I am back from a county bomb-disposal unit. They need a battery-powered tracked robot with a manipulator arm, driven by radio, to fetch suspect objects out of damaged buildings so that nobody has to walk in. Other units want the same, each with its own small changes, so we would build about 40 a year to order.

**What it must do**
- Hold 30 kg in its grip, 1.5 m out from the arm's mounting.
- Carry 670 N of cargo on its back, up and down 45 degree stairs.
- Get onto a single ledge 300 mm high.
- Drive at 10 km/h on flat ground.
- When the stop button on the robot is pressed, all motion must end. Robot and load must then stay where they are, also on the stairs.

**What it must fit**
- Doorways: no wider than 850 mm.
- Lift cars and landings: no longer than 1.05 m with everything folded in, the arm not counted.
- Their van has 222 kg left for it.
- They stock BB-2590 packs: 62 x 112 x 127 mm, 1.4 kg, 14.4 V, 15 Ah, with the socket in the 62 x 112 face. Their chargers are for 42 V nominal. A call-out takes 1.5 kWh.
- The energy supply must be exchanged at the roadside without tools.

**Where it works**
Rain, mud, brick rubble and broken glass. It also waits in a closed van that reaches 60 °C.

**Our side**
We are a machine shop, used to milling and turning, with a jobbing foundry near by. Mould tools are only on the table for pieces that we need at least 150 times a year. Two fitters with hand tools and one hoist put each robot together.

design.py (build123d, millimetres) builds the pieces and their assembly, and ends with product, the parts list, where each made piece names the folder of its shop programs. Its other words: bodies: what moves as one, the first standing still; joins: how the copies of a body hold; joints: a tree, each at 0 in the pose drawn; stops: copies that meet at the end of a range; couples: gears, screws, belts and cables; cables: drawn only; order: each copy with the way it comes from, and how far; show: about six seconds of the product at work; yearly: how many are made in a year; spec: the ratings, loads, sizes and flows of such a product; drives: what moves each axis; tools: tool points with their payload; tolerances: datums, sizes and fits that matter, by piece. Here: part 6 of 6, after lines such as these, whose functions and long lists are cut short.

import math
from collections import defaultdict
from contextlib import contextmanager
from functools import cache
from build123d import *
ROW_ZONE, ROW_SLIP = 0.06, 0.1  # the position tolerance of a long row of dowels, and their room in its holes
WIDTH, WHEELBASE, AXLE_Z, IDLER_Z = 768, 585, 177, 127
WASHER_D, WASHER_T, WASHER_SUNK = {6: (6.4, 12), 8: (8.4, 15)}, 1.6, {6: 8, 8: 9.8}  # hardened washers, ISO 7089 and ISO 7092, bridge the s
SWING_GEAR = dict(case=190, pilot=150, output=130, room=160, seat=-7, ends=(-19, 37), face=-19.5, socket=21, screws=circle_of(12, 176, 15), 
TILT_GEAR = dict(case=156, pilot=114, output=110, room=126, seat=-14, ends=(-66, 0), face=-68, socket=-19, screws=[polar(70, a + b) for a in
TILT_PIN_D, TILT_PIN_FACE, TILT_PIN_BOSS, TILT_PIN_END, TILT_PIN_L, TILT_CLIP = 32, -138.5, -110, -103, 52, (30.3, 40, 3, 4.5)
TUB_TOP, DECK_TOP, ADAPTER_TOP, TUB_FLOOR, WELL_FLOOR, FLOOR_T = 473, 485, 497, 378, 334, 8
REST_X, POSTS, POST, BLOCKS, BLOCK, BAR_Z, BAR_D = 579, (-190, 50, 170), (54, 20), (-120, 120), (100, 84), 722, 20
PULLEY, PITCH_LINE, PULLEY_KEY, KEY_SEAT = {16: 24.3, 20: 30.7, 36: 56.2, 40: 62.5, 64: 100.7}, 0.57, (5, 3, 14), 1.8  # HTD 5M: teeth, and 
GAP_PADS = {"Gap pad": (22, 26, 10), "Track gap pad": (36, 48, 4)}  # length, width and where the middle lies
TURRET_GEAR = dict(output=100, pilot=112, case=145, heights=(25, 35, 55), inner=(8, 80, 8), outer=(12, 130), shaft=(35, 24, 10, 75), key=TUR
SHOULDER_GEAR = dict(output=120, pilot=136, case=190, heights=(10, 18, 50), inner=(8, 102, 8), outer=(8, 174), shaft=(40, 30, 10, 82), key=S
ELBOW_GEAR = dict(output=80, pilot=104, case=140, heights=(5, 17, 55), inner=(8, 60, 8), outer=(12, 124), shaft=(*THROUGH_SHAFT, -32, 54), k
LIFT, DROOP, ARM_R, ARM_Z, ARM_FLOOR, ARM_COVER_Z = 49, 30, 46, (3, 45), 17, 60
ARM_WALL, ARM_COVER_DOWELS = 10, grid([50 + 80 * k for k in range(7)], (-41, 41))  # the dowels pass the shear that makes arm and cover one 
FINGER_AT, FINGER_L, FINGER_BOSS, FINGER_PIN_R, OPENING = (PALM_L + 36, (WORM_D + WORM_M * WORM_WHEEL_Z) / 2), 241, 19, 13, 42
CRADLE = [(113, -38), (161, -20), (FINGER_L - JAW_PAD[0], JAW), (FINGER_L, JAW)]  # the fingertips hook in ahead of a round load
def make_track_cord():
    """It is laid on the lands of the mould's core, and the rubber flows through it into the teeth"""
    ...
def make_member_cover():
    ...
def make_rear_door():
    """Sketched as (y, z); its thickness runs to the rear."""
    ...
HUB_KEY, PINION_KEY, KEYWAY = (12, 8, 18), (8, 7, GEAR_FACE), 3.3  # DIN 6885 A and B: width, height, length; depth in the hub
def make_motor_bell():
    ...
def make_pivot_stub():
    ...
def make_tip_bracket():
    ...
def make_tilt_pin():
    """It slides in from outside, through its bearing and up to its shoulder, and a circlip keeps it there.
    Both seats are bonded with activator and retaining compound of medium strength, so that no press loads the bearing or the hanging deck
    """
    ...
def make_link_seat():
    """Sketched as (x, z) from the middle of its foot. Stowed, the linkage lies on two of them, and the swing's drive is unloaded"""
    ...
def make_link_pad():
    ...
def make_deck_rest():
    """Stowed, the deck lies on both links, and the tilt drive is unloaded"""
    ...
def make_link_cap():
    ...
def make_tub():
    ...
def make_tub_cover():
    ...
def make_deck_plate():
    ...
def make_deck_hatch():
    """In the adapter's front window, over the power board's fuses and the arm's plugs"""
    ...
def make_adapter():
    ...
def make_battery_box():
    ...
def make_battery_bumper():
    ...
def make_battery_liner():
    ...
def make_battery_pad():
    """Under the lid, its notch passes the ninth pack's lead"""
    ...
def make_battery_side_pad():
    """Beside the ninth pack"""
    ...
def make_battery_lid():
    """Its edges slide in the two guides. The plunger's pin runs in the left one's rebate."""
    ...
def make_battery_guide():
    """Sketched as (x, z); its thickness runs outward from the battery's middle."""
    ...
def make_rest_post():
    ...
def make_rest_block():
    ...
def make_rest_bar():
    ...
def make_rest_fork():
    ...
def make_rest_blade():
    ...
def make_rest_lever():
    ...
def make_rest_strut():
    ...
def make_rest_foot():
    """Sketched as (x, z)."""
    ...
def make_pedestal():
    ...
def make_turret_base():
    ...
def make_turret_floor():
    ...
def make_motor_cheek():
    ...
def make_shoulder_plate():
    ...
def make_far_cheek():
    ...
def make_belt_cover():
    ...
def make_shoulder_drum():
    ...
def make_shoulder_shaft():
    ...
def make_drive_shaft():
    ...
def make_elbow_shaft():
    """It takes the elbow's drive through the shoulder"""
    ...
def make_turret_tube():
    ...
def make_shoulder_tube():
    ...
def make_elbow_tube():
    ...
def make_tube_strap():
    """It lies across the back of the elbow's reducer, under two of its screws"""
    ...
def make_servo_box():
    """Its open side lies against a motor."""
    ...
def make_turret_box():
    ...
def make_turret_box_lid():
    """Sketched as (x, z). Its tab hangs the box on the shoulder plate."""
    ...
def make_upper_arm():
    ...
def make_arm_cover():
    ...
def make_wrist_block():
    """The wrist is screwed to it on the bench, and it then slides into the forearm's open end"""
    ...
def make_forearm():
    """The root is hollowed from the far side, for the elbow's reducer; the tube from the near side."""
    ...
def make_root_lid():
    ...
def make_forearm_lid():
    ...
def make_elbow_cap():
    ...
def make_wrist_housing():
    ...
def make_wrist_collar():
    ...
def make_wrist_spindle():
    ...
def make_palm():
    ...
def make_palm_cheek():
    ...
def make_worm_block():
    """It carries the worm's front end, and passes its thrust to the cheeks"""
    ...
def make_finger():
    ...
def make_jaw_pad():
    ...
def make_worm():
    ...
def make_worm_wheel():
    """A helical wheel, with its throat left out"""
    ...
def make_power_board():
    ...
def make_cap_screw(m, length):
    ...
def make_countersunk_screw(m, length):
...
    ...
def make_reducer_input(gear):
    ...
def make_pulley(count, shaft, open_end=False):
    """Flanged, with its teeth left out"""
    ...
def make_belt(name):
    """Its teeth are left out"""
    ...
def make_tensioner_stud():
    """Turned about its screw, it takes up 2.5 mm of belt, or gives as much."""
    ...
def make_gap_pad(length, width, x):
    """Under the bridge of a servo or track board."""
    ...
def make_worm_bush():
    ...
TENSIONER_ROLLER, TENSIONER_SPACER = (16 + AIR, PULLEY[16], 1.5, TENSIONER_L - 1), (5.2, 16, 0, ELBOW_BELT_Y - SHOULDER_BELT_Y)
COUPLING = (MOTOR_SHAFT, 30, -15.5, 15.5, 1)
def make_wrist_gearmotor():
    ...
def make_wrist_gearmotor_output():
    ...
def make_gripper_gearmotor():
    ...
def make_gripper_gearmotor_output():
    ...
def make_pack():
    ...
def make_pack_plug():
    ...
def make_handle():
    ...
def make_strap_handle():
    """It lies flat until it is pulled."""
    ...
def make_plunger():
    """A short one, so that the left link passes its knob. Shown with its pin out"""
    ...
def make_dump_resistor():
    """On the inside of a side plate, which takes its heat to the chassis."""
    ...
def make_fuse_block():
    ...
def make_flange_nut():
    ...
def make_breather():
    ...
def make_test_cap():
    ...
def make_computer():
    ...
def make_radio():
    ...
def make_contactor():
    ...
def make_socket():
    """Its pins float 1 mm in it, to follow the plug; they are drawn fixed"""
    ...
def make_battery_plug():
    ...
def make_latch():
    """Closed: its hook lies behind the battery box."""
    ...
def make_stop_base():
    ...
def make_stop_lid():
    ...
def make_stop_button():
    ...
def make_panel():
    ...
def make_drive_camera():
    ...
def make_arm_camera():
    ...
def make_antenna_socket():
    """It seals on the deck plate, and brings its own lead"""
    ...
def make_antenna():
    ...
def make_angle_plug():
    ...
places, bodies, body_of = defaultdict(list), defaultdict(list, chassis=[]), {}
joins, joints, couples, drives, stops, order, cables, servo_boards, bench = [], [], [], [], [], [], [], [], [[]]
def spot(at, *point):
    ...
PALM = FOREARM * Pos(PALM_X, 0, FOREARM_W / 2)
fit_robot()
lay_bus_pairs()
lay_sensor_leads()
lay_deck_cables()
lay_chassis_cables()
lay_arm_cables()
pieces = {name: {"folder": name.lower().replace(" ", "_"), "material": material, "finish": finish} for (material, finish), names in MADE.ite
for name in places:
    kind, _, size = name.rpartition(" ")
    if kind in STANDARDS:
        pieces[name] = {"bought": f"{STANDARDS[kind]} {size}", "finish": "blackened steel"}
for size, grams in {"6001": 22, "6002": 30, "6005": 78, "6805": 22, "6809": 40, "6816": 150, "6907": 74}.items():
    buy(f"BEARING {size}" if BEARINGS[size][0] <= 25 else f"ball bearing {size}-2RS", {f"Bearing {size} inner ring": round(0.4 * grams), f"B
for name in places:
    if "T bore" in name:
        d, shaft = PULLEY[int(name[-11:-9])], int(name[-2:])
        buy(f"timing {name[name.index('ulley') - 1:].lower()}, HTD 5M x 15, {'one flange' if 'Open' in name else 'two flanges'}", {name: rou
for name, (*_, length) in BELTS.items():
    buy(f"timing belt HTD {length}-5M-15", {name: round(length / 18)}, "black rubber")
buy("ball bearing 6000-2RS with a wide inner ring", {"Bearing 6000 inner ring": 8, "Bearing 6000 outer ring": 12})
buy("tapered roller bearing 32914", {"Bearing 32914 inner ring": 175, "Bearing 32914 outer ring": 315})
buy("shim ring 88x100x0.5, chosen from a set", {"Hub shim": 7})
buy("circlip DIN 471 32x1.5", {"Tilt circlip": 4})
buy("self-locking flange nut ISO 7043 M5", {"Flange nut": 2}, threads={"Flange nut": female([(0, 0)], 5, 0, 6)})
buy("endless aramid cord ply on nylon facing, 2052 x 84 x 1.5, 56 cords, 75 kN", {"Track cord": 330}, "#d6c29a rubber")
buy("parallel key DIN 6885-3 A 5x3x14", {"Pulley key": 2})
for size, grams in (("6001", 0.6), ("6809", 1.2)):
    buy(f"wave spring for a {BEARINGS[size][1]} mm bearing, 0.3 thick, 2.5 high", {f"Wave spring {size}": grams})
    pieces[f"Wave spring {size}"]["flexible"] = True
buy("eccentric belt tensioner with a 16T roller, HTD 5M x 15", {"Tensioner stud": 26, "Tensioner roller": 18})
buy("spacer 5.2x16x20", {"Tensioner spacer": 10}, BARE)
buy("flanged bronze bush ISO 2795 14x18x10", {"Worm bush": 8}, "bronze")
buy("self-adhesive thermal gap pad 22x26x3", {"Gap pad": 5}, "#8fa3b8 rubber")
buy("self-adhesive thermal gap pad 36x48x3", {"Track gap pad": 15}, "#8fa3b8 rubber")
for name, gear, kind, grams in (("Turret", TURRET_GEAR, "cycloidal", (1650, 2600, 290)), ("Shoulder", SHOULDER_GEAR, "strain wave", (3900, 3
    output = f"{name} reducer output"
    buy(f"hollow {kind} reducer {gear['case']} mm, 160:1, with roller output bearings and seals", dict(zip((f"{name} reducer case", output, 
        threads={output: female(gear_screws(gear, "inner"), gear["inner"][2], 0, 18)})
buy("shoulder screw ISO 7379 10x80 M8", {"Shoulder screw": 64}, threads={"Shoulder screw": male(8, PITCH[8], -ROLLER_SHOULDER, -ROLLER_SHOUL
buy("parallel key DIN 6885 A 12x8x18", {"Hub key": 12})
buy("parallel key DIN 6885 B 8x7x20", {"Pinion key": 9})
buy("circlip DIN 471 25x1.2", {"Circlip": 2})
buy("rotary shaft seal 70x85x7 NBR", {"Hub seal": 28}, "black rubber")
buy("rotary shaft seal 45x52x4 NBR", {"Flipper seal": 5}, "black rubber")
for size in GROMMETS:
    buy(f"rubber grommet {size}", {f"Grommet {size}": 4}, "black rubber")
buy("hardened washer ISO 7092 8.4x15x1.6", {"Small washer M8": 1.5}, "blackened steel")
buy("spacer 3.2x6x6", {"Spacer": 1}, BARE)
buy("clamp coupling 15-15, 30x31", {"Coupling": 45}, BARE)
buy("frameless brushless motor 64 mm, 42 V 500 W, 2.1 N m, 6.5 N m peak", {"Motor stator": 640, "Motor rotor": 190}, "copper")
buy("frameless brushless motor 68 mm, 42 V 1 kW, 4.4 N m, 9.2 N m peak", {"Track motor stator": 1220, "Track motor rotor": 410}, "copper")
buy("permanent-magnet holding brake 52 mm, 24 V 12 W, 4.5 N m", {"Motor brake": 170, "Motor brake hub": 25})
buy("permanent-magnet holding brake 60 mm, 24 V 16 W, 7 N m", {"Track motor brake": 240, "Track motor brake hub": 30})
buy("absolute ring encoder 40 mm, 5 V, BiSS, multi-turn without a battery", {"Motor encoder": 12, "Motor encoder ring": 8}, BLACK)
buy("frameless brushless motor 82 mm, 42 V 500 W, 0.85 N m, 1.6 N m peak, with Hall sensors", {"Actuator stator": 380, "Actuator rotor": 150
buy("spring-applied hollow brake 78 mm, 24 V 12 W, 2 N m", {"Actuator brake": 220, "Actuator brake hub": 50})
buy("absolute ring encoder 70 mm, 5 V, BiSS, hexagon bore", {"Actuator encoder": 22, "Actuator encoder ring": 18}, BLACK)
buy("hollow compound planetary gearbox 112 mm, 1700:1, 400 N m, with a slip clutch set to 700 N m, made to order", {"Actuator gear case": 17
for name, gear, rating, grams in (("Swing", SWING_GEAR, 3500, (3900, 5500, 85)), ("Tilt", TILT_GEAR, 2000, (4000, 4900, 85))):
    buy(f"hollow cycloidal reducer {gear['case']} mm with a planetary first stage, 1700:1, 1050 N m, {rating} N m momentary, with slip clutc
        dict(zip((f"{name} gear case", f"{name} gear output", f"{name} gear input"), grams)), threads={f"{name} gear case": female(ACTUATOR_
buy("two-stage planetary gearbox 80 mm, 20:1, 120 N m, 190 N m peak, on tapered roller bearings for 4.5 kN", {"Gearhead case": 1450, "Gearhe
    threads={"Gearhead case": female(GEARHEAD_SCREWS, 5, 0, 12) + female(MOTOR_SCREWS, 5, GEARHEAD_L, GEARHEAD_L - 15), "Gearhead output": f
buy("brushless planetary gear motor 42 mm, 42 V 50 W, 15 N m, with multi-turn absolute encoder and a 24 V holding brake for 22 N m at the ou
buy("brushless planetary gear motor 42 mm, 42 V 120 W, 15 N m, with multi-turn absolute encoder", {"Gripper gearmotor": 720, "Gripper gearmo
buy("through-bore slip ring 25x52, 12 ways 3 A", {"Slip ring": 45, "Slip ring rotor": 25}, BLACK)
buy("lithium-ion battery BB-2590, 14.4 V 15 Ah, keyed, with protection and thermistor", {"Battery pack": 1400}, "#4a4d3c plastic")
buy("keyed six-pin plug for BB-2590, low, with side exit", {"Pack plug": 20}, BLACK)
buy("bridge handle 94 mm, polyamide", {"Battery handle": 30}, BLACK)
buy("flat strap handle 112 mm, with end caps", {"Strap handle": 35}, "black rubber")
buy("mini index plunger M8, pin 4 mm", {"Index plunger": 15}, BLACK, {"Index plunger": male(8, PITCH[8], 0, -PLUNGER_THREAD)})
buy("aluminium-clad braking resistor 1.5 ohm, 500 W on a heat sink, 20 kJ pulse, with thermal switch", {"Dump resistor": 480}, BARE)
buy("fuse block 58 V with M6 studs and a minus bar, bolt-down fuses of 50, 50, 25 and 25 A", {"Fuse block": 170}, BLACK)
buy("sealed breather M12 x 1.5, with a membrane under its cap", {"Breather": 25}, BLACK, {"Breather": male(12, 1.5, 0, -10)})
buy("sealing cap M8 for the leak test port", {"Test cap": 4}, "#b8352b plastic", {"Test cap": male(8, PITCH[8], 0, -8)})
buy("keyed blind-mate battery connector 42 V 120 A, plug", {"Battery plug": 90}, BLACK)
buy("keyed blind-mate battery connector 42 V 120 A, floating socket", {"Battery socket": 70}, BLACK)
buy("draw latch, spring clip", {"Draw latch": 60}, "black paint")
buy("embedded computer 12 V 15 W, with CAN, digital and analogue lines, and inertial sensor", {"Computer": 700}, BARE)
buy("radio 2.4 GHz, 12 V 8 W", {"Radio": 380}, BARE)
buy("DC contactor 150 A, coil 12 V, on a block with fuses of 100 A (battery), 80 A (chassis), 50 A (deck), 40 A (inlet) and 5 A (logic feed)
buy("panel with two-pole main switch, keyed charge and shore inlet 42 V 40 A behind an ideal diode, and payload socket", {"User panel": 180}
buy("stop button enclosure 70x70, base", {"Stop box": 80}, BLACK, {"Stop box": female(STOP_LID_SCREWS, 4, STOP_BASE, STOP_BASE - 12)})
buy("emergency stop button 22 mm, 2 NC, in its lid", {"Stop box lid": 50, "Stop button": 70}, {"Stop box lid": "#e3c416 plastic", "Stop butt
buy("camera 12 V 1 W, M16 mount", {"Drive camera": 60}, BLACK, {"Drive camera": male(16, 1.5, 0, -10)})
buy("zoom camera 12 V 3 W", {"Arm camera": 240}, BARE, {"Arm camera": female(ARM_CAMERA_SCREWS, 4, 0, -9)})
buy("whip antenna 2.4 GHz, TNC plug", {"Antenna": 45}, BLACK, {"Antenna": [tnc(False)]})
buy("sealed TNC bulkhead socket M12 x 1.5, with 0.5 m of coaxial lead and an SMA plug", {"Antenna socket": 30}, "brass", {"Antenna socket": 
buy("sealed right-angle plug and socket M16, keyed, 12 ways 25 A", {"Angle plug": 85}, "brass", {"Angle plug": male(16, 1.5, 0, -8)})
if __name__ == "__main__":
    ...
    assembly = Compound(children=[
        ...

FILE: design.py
        *[at * make_tip_bracket() for at in places["Tip bracket"]],  # Tip bracket
        *[at * make_tub() for at in places["Tub"]],  # Tub
        *[at * make_deck_rest() for at in places["Deck rest"]],  # Deck rest
        *[at * make_power_board() for at in places["Power board"]],  # Power board
        *[at * make_link_seat() for at in places["Link seat"]],  # Link seat
        *[at * make_link_pad() for at in places["Link pad"]],  # Link pad
        *[at * make_member_cover() for at in places["Member cover"]],  # Member cover
        *[at * make_battery_bumper() for at in places["Battery bumper"]],  # Battery bumper
        *[at * make_battery_guide() for at in places["Battery guide"]],  # Battery guide
        *[at * make_battery_box() for at in places["Battery box"]],  # Battery box
        *[at * make_battery_liner() for at in places["Battery liner"]],  # Battery liner
        *[at * make_battery_pad() for at in places["Battery pad"]],  # Battery pad
        *[at * make_battery_side_pad() for at in places["Battery side pad"]],  # Battery side pad
        *[at * make_battery_lid() for at in places["Battery lid"]],  # Battery lid
        *[at * make_tilt_pin() for at in places["Tilt pin"]],  # Tilt pin
        *[at * make_link_cap() for at in places["Link cap"]],  # Link cap
        *[at * make_pivot_stub() for at in places["Pivot stub"]],  # Pivot stub
        *[at * make_tub_cover() for at in places["Tub cover"]],  # Tub cover
        *[at * make_deck_plate() for at in places["Deck plate"]],  # Deck plate
        *[at * make_rest_foot() for at in places["Rest foot"]],  # Rest foot
        *[at * make_rear_door() for at in places["Rear door"]],  # Rear door
        *[at * make_adapter() for at in places["Adapter"]],  # Adapter
        *[at * make_rest_block() for at in places["Rest block"]],  # Rest block
        *[at * make_rest_post() for at in places["Rest post"]],  # Rest post
        *[at * make_rest_fork() for at in places["Rest fork"]],  # Rest fork
        *[at * make_rest_blade() for at in places["Rest blade"]],  # Rest blade
        *[at * make_rest_lever() for at in places["Rest lever"]],  # Rest lever
        *[at * make_rest_bar() for at in places["Rest bar"]],  # Rest bar
        *[at * make_turret_base() for at in places["Turret base"]],  # Turret base
        *[at * make_pedestal() for at in places["Pedestal"]],  # Pedestal
        *[at * make_turret_floor() for at in places["Turret floor"]],  # Turret floor
        *[at * make_turret_tube() for at in places["Turret tube"]],  # Turret tube
        *[at * make_motor_bell() for at in places["Motor bell"]],  # Motor bell
        *[at * make_shoulder_shaft() for at in places["Shoulder shaft"]],  # Shoulder shaft
        *[at * make_shoulder_drum() for at in places["Shoulder drum"]],  # Shoulder drum
        *[at * make_far_cheek() for at in places["Far cheek"]],  # Far cheek
        *[at * make_shoulder_plate() for at in places["Shoulder plate"]],  # Shoulder plate
        *[at * make_motor_cheek() for at in places["Motor cheek"]],  # Motor cheek
        *[at * make_servo_box() for at in places["Servo box"]],  # Servo box
        *[at * make_drive_shaft() for at in places["Drive shaft"]],  # Drive shaft
        *[at * make_turret_box() for at in places["Turret box"]],  # Turret box
        *[at * make_turret_box_lid() for at in places["Turret box lid"]],  # Turret box lid
        *[at * make_upper_arm() for at in places["Upper arm"]],  # Upper arm
        *[at * make_forearm() for at in places["Forearm"]],  # Forearm
        *[at * make_tube_strap() for at in places["Tube strap"]],  # Tube strap
        *[at * make_elbow_tube() for at in places["Elbow tube"]],  # Elbow tube
        *[at * make_wrist_housing() for at in places["Wrist housing"]],  # Wrist housing
        *[at * make_wrist_collar() for at in places["Wrist collar"]],  # Wrist collar
        *[at * make_wrist_spindle() for at in places["Wrist spindle"]],  # Wrist spindle
        *[at * make_palm() for at in places["Palm"]],  # Palm
        *[at * make_worm() for at in places["Worm"]],  # Worm
        *[at * make_worm_block() for at in places["Worm block"]],  # Worm block
        *[at * make_finger() for at in places["Finger"]],  # Finger
        *[at * make_jaw_pad() for at in places["Jaw pad"]],  # Jaw pad
        *[at * make_worm_wheel() for at in places["Worm wheel"]],  # Worm wheel
        *[at * make_palm_cheek() for at in places["Palm cheek"]],  # Palm cheek
        *[at * make_wrist_block() for at in places["Wrist block"]],  # Wrist block
        *[at * make_root_lid() for at in places["Root lid"]],  # Root lid
        *[at * make_forearm_lid() for at in places["Forearm lid"]],  # Forearm lid
        *[at * make_elbow_cap() for at in places["Elbow cap"]],  # Elbow cap
        *[at * make_elbow_shaft() for at in places["Elbow shaft"]],  # Elbow shaft
        *[at * make_arm_cover() for at in places["Arm cover"]],  # Arm cover
        *[at * make_belt_cover() for at in places["Belt cover"]],  # Belt cover
        *[at * make_shoulder_tube() for at in places["Shoulder tube"]],  # Shoulder tube
        *[at * make_deck_hatch() for at in places["Deck hatch"]],  # Deck hatch
        *[at * make_rest_strut() for at in places["Rest strut"]],  # Rest strut
        *[at * make_ring(*ACTUATOR_BRAKE) for at in places["Actuator brake"]],  # Actuator brake
        *[at * make_ring(*ACTUATOR_BRAKE_HUB) for at in places["Actuator brake hub"]],  # Actuator brake hub
        *[at * make_output_encoder() for at in places["Actuator encoder"]],  # Actuator encoder
        *[at * make_output_encoder_ring() for at in places["Actuator encoder ring"]],  # Actuator encoder ring
        *[at * make_actuator_gear_case() for at in places["Actuator gear case"]],  # Actuator gear case
        *[at * make_ring(*ACTUATOR_SUN) for at in places["Actuator gear input"]],  # Actuator gear input
        *[at * make_actuator_output() for at in places["Actuator gear output"]],  # Actuator gear output
        *[at * make_ring(*ACTUATOR_ROTOR) for at in places["Actuator rotor"]],  # Actuator rotor
        *[at * make_ring(*ACTUATOR_STATOR) for at in places["Actuator stator"]],  # Actuator stator
        *[at * make_angle_plug() for at in places["Angle plug"]],  # Angle plug
        *[at * make_antenna() for at in places["Antenna"]],  # Antenna
        *[at * make_antenna_socket() for at in places["Antenna socket"]],  # Antenna socket
        *[at * make_belt("Arm belt") for at in places["Arm belt"]],  # Arm belt
        *[at * make_arm_camera() for at in places["Arm camera"]],  # Arm camera
        *[at * make_handle() for at in places["Battery handle"]],  # Battery handle
        *[at * make_pack() for at in places["Battery pack"]],  # Battery pack
        *[at * make_battery_plug() for at in places["Battery plug"]],  # Battery plug
        *[at * make_socket() for at in places["Battery socket"]],  # Battery socket
        *[at * make_inner_ring("6001") for at in places["Bearing 6001 inner ring"]],  # Bearing 6001 inner ring
        *[at * make_outer_ring("6001") for at in places["Bearing 6001 outer ring"]],  # Bearing 6001 outer ring
        *[at * make_inner_ring("6002") for at in places["Bearing 6002 inner ring"]],  # Bearing 6002 inner ring
        *[at * make_outer_ring("6002") for at in places["Bearing 6002 outer ring"]],  # Bearing 6002 outer ring
        *[at * make_inner_ring("6005") for at in places["Bearing 6005 inner ring"]],  # Bearing 6005 inner ring
        *[at * make_outer_ring("6005") for at in places["Bearing 6005 outer ring"]],  # Bearing 6005 outer ring
        *[at * make_inner_ring("6805") for at in places["Bearing 6805 inner ring"]],  # Bearing 6805 inner ring
        *[at * make_outer_ring("6805") for at in places["Bearing 6805 outer ring"]],  # Bearing 6805 outer ring
        *[at * make_inner_ring("6809") for at in places["Bearing 6809 inner ring"]],  # Bearing 6809 inner ring
        *[at * make_outer_ring("6809") for at in places["Bearing 6809 outer ring"]],  # Bearing 6809 outer ring
        *[at * make_ring(*ROLLER_RING) for at in places["Bearing 6000 inner ring"]],  # Bearing 6000 inner ring
        *[at * make_outer_ring("6000") for at in places["Bearing 6000 outer ring"]],  # Bearing 6000 outer ring
        *[at * make_inner_ring("32914") for at in places["Bearing 32914 inner ring"]],  # Bearing 32914 inner ring
        *[at * make_outer_ring("32914") for at in places["Bearing 32914 outer ring"]],  # Bearing 32914 outer ring
        *[at * make_inner_ring("6816") for at in places["Bearing 6816 inner ring"]],  # Bearing 6816 inner ring
        *[at * make_outer_ring("6816") for at in places["Bearing 6816 outer ring"]],  # Bearing 6816 outer ring
        *[at * make_inner_ring("6907") for at in places["Bearing 6907 inner ring"]],  # Bearing 6907 inner ring
        *[at * make_outer_ring("6907") for at in places["Bearing 6907 outer ring"]],  # Bearing 6907 outer ring
        *[at * make_breather() for at in places["Breather"]],  # Breather
        *[at * make_ring(*CIRCLIP) for at in places["Circlip"]],  # Circlip
        *[at * make_computer() for at in places["Computer"]],  # Computer
        *[at * make_contactor() for at in places["Contactor"]],  # Contactor
        *[at * make_ring(*COUPLING) for at in places["Coupling"]],  # Coupling
        *[at * make_latch() for at in places["Draw latch"]],  # Draw latch
        *[at * make_drive_camera() for at in places["Drive camera"]],  # Drive camera
        *[at * make_dump_resistor() for at in places["Dump resistor"]],  # Dump resistor
        *[at * make_belt("Elbow belt") for at in places["Elbow belt"]],  # Elbow belt
        *[at * make_reducer_case(ELBOW_GEAR) for at in places["Elbow reducer case"]],  # Elbow reducer case
        *[at * make_reducer_input(ELBOW_GEAR) for at in places["Elbow reducer input"]],  # Elbow reducer input
        *[at * make_reducer_output(ELBOW_GEAR) for at in places["Elbow reducer output"]],  # Elbow reducer output
        *[at * make_flange_nut() for at in places["Flange nut"]],  # Flange nut
        *[at * make_ring(*FLIPPER_SEAL) for at in places["Flipper seal"]],  # Flipper seal
        *[at * make_fuse_block() for at in places["Fuse block"]],  # Fuse block
        *[at * make_gap_pad(*GAP_PADS["Gap pad"]) for at in places["Gap pad"]],  # Gap pad
        *[at * make_gap_pad(*GAP_PADS["Track gap pad"]) for at in places["Track gap pad"]],  # Track gap pad
        *[at * make_gearhead_case() for at in places["Gearhead case"]],  # Gearhead case
        *[at * make_ring(*GEARHEAD_SUN) for at in places["Gearhead input"]],  # Gearhead input
        *[at * make_gearhead_output() for at in places["Gearhead output"]],  # Gearhead output
        *[at * make_gripper_gearmotor() for at in places["Gripper gearmotor"]],  # Gripper gearmotor
        *[at * make_gripper_gearmotor_output() for at in places["Gripper gearmotor output"]],  # Gripper gearmotor output
        *[at * make_grommet("11x6") for at in places["Grommet 11x6"]],  # Grommet 11x6
        *[at * make_grommet("13x8") for at in places["Grommet 13x8"]],  # Grommet 13x8
        *[at * make_grommet("19x12") for at in places["Grommet 19x12"]],  # Grommet 19x12
        *[at * make_grommet("24x12") for at in places["Grommet 24x12"]],  # Grommet 24x12
        *[at * make_grommet("26x28") for at in places["Grommet 26x28"]],  # Grommet 26x28
        *[at * make_grommet("26x52") for at in places["Grommet 26x52"]],  # Grommet 26x52
        *[at * make_grommet("36x10") for at in places["Grommet 36x10"]],  # Grommet 36x10
        *[at * make_key(*HUB_KEY) for at in places["Hub key"]],  # Hub key
        *[at * make_ring(*HUB_SEAL) for at in places["Hub seal"]],  # Hub seal
        *[at * make_ring(*SHIM_RING) for at in places["Hub shim"]],  # Hub shim
        *[at * make_plunger() for at in places["Index plunger"]],  # Index plunger
        *[at * make_ring(*MOTOR_BRAKE) for at in places["Motor brake"]],  # Motor brake
        *[at * make_ring(*BRAKE_HUB) for at in places["Motor brake hub"]],  # Motor brake hub
        *[at * make_ring(*MOTOR_ENCODER) for at in places["Motor encoder"]],  # Motor encoder
        *[at * make_ring(*MOTOR_CODE_RING) for at in places["Motor encoder ring"]],  # Motor encoder ring
        *[at * make_ring(*MOTOR_ROTOR) for at in places["Motor rotor"]],  # Motor rotor
        *[at * make_ring(*MOTOR_STATOR) for at in places["Motor stator"]],  # Motor stator
        *[at * make_pulley(20, 15, open_end=True) for at in places["Open pulley 20T bore 15"]],  # Open pulley 20T bore 15
        *[at * make_pack_plug() for at in places["Pack plug"]],  # Pack plug
        *[at * make_key(*PINION_KEY, round_ends=False) for at in places["Pinion key"]],  # Pinion key
        *[at * make_pulley(20, 15) for at in places["Pulley 20T bore 15"]],  # Pulley 20T bore 15
        *[at * make_pulley(36, 25) for at in places["Pulley 36T bore 25"]],  # Pulley 36T bore 25
        *[at * make_pulley(40, 25) for at in places["Pulley 40T bore 25"]],  # Pulley 40T bore 25
        *[at * make_pulley(40, 35) for at in places["Pulley 40T bore 35"]],  # Pulley 40T bore 35
        *[at * make_pulley(64, 40) for at in places["Pulley 64T bore 40"]],  # Pulley 64T bore 40
        *[at * make_key(*PULLEY_KEY) for at in places["Pulley key"]],  # Pulley key
        *[at * make_radio() for at in places["Radio"]],  # Radio
        *[at * make_belt("Shoulder belt") for at in places["Shoulder belt"]],  # Shoulder belt
        *[at * make_reducer_case(SHOULDER_GEAR) for at in places["Shoulder reducer case"]],  # Shoulder reducer case
        *[at * make_reducer_input(SHOULDER_GEAR) for at in places["Shoulder reducer input"]],  # Shoulder reducer input
        *[at * make_reducer_output(SHOULDER_GEAR) for at in places["Shoulder reducer output"]],  # Shoulder reducer output
        *[at * make_shoulder_screw() for at in places["Shoulder screw"]],  # Shoulder screw
        *[at * make_ring(*SLIP_STATOR) for at in places["Slip ring"]],  # Slip ring
        *[at * make_ring(*SLIP_ROTOR) for at in places["Slip ring rotor"]],  # Slip ring rotor
        *[at * make_ring(*WASHER_D[8], 0, WASHER_T) for at in places["Small washer M8"]],  # Small washer M8
        *[at * make_ring(*SPACER) for at in places["Spacer"]],  # Spacer
        *[at * make_stop_base() for at in places["Stop box"]],  # Stop box
        *[at * make_stop_lid() for at in places["Stop box lid"]],  # Stop box lid
        *[at * make_stop_button() for at in places["Stop button"]],  # Stop button
        *[at * make_strap_handle() for at in places["Strap handle"]],  # Strap handle
        *[at * make_swing_gear_case() for at in places["Swing gear case"]],  # Swing gear case
        *[at * make_ring(*ACTUATOR_SUN) for at in places["Swing gear input"]],  # Swing gear input
        *[at * make_gear_output(SWING_GEAR) for at in places["Swing gear output"]],  # Swing gear output
        *[at * make_ring(*TENSIONER_ROLLER) for at in places["Tensioner roller"]],  # Tensioner roller
        *[at * make_ring(*TENSIONER_SPACER) for at in places["Tensioner spacer"]],  # Tensioner spacer
        *[at * make_tensioner_stud() for at in places["Tensioner stud"]],  # Tensioner stud
        *[at * make_test_cap() for at in places["Test cap"]],  # Test cap
        *[at * make_ring(*TILT_CLIP) for at in places["Tilt circlip"]],  # Tilt circlip
        *[at * make_tilt_gear_case() for at in places["Tilt gear case"]],  # Tilt gear case
        *[at * make_ring(*ACTUATOR_SUN) for at in places["Tilt gear input"]],  # Tilt gear input
        *[at * make_gear_output(TILT_GEAR) for at in places["Tilt gear output"]],  # Tilt gear output
        *[at * make_track_cord() for at in places["Track cord"]],  # Track cord
        *[at * make_ring(*TRACK_BRAKE) for at in places["Track motor brake"]],  # Track motor brake
        *[at * make_ring(*BRAKE_HUB) for at in places["Track motor brake hub"]],  # Track motor brake hub
        *[at * make_ring(*TRACK_ROTOR) for at in places["Track motor rotor"]],  # Track motor rotor
        *[at * make_ring(*TRACK_STATOR) for at in places["Track motor stator"]],  # Track motor stator
        *[at * make_belt("Turret belt") for at in places["Turret belt"]],  # Turret belt
        *[at * make_reducer_case(TURRET_GEAR) for at in places["Turret reducer case"]],  # Turret reducer case
        *[at * make_reducer_input(TURRET_GEAR) for at in places["Turret reducer input"]],  # Turret reducer input
        *[at * make_reducer_output(TURRET_GEAR) for at in places["Turret reducer output"]],  # Turret reducer output
        *[at * make_panel() for at in places["User panel"]],  # User panel
        *[at * make_ring(*WASHER_D[6], 0, WASHER_T) for at in places["Washer M6"]],  # Washer M6
        *[at * make_wave_spring("6001") for at in places["Wave spring 6001"]],  # Wave spring 6001
        *[at * make_wave_spring("6809") for at in places["Wave spring 6809"]],  # Wave spring 6809
        *[at * make_worm_bush() for at in places["Worm bush"]],  # Worm bush
        *[at * make_wrist_gearmotor() for at in places["Wrist gearmotor"]],  # Wrist gearmotor
        *[at * make_wrist_gearmotor_output() for at in places["Wrist gearmotor output"]],  # Wrist gearmotor output
        *[at * make_button_screw(3, 8) for at in places["Button screw M3x8"]],  # Button screw M3x8
        *[at * make_cap_screw(3, 8) for at in places["Cap screw M3x8"]],  # Cap screw M3x8
        *[at * make_cap_screw(3, 12) for at in places["Cap screw M3x12"]],  # Cap screw M3x12
        *[at * make_cap_screw(3, 14) for at in places["Cap screw M3x14"]],  # Cap screw M3x14
        *[at * make_cap_screw(3, 16) for at in places["Cap screw M3x16"]],  # Cap screw M3x16
        *[at * make_cap_screw(4, 10) for at in places["Cap screw M4x10"]],  # Cap screw M4x10
        *[at * make_cap_screw(4, 12) for at in places["Cap screw M4x12"]],  # Cap screw M4x12
        *[at * make_cap_screw(4, 16) for at in places["Cap screw M4x16"]],  # Cap screw M4x16
        *[at * make_cap_screw(4, 20) for at in places["Cap screw M4x20"]],  # Cap screw M4x20
        *[at * make_cap_screw(5, 14) for at in places["Cap screw M5x14"]],  # Cap screw M5x14
        *[at * make_cap_screw(5, 16) for at in places["Cap screw M5x16"]],  # Cap screw M5x16
        *[at * make_cap_screw(5, 20) for at in places["Cap screw M5x20"]],  # Cap screw M5x20
        *[at * make_cap_screw(5, 35) for at in places["Cap screw M5x35"]],  # Cap screw M5x35
        *[at * make_cap_screw(5, 30) for at in places["Cap screw M5x30"]],  # Cap screw M5x30

        *[at * make_cap_screw(5, 50) for at in places["Cap screw M5x50"]],  # Cap screw M5x50
        *[at * make_cap_screw(5, 60) for at in places["Cap screw M5x60"]],  # Cap screw M5x60
        *[at * make_cap_screw(5, 70) for at in places["Cap screw M5x70"]],  # Cap screw M5x70
        *[at * make_cap_screw(5, 90) for at in places["Cap screw M5x90"]],  # Cap screw M5x90
        *[at * make_cap_screw(5, 120) for at in places["Cap screw M5x120"]],  # Cap screw M5x120
        *[at * make_cap_screw(6, 16) for at in places["Cap screw M6x16"]],  # Cap screw M6x16
        *[at * make_cap_screw(6, 20) for at in places["Cap screw M6x20"]],  # Cap screw M6x20
        *[at * make_cap_screw(6, 25) for at in places["Cap screw M6x25"]],  # Cap screw M6x25
        *[at * make_cap_screw(6, 30) for at in places["Cap screw M6x30"]],  # Cap screw M6x30
        *[at * make_cap_screw(6, 40) for at in places["Cap screw M6x40"]],  # Cap screw M6x40
        *[at * make_cap_screw(6, 50) for at in places["Cap screw M6x50"]],  # Cap screw M6x50
        *[at * make_cap_screw(6, 55) for at in places["Cap screw M6x55"]],  # Cap screw M6x55
        *[at * make_cap_screw(6, 60) for at in places["Cap screw M6x60"]],  # Cap screw M6x60
        *[at * make_cap_screw(8, 16) for at in places["Cap screw M8x16"]],  # Cap screw M8x16
        *[at * make_cap_screw(8, 20) for at in places["Cap screw M8x20"]],  # Cap screw M8x20
        *[at * make_cap_screw(8, 25) for at in places["Cap screw M8x25"]],  # Cap screw M8x25
        *[at * make_cap_screw(8, 35) for at in places["Cap screw M8x35"]],  # Cap screw M8x35
        *[at * make_cap_screw(8, 55) for at in places["Cap screw M8x55"]],  # Cap screw M8x55
        *[at * make_countersunk_screw(3, 12) for at in places["Countersunk screw M3x12"]],  # Countersunk screw M3x12
        *[at * make_countersunk_screw(4, 12) for at in places["Countersunk screw M4x12"]],  # Countersunk screw M4x12
        *[at * make_countersunk_screw(4, 16) for at in places["Countersunk screw M4x16"]],  # Countersunk screw M4x16
        *[at * make_countersunk_screw(4, 20) for at in places["Countersunk screw M4x20"]],  # Countersunk screw M4x20
        *[at * make_countersunk_screw(5, 16) for at in places["Countersunk screw M5x16"]],  # Countersunk screw M5x16
        *[at * make_countersunk_screw(6, 20) for at in places["Countersunk screw M6x20"]],  # Countersunk screw M6x20
        *[at * make_countersunk_screw(6, 25) for at in places["Countersunk screw M6x25"]],  # Countersunk screw M6x25
        *[at * make_countersunk_screw(8, 20) for at in places["Countersunk screw M8x20"]],  # Countersunk screw M8x20
        *[at * make_countersunk_screw(8, 25) for at in places["Countersunk screw M8x25"]],  # Countersunk screw M8x25
        *[at * make_dowel(6, 18) for at in places["Dowel 6x18"]],  # Dowel 6x18
        *[at * make_dowel(6, 20) for at in places["Dowel 6x20"]],  # Dowel 6x20
        *[at * make_dowel(6, 24) for at in places["Dowel 6x24"]],  # Dowel 6x24
        *[at * make_dowel(6, 40) for at in places["Dowel 6x40"]],  # Dowel 6x40
        *[at * make_dowel(6, 55) for at in places["Dowel 6x55"]],  # Dowel 6x55
        *[at * make_dowel(8, 20) for at in places["Dowel 8x20"]],  # Dowel 8x20
        *[at * make_dowel(8, 24) for at in places["Dowel 8x24"]],  # Dowel 8x24
        *[at * make_dowel(10, 55) for at in places["Dowel 10x55"]],  # Dowel 10x55
        *[at * make_set_screw(5, 6) for at in places["Set screw M5x6"]],  # Set screw M5x6
        *[at * make_set_screw(6, 10) for at in places["Set screw M6x10"]],  # Set screw M6x10
        *[at * make_set_screw(8, 16) for at in places["Set screw M8x16"]],  # Set screw M8x16
        *[at * make_set_screw(8, 20) for at in places["Set screw M8x20"]],  # Set screw M8x20
    ])

# The cover's dowels share their load along the arm, so they have round holes in both pieces, whose places are held closely
tolerances = {name: {"features": [{"at": [x, y, ARM_Z[1] + deep], "position": ROW_ZONE} for x, y in ARM_COVER_DOWELS]} for name, deep in (("Upper arm", -5), ("Arm cover", 5))}

product = {
    "name": "710",
    "yearly": 40,
    "pieces": pieces,
    "bodies": dict(bodies),
    "joins": joins,
    "joints": joints,
    "couples": couples,
    "drives": drives,
    "stops": stops,
    "tools": [{"on": "Palm-1", "at": spot(PALM, FINGER_AT[0] + CRADLE[1][0], 0, 0), "payload_kg": 30}],
    "cables": cables,
    "order": order,
    "tolerances": tolerances,
    "show": [
        {"move": {"left track": 360, "right track": 360, "flippers": 40, "turret": -30}, "seconds": 1.5},
        {"move": {"left track": 540, "right track": 180, "flippers": 0, "swing": 45, "tilt": -45, "shoulder": -10, "grip": 35}, "seconds": 1.5},
        {"move": {"shoulder": -40, "elbow": 10, "wrist roll": 90}, "seconds": 1.2},
        {"move": {"grip": 8}, "seconds": 0.6},
        {"move": {"shoulder": 20, "elbow": 30, "turret": 60, "swing": 0, "tilt": 0, "wrist roll": 0}, "seconds": 1.8},
    ],
    "spec": {"grams": 222000, "volts": 42, "size": [None, WIDTH, None],
             "loads": [{"on": "Adapter-1", "newtons": 670, "way": [0, 0, -1], "at": [REST_X - 25, 0, ADAPTER_TOP]},
                       {"on": "Finger-1", "newtons": 300, "way": [0, 0, -1], "at": spot(PALM, FINGER_AT[0] + CRADLE[1][0], FINGER_AT[1] + CRADLE[1][1] + 1, 0)}]},
}
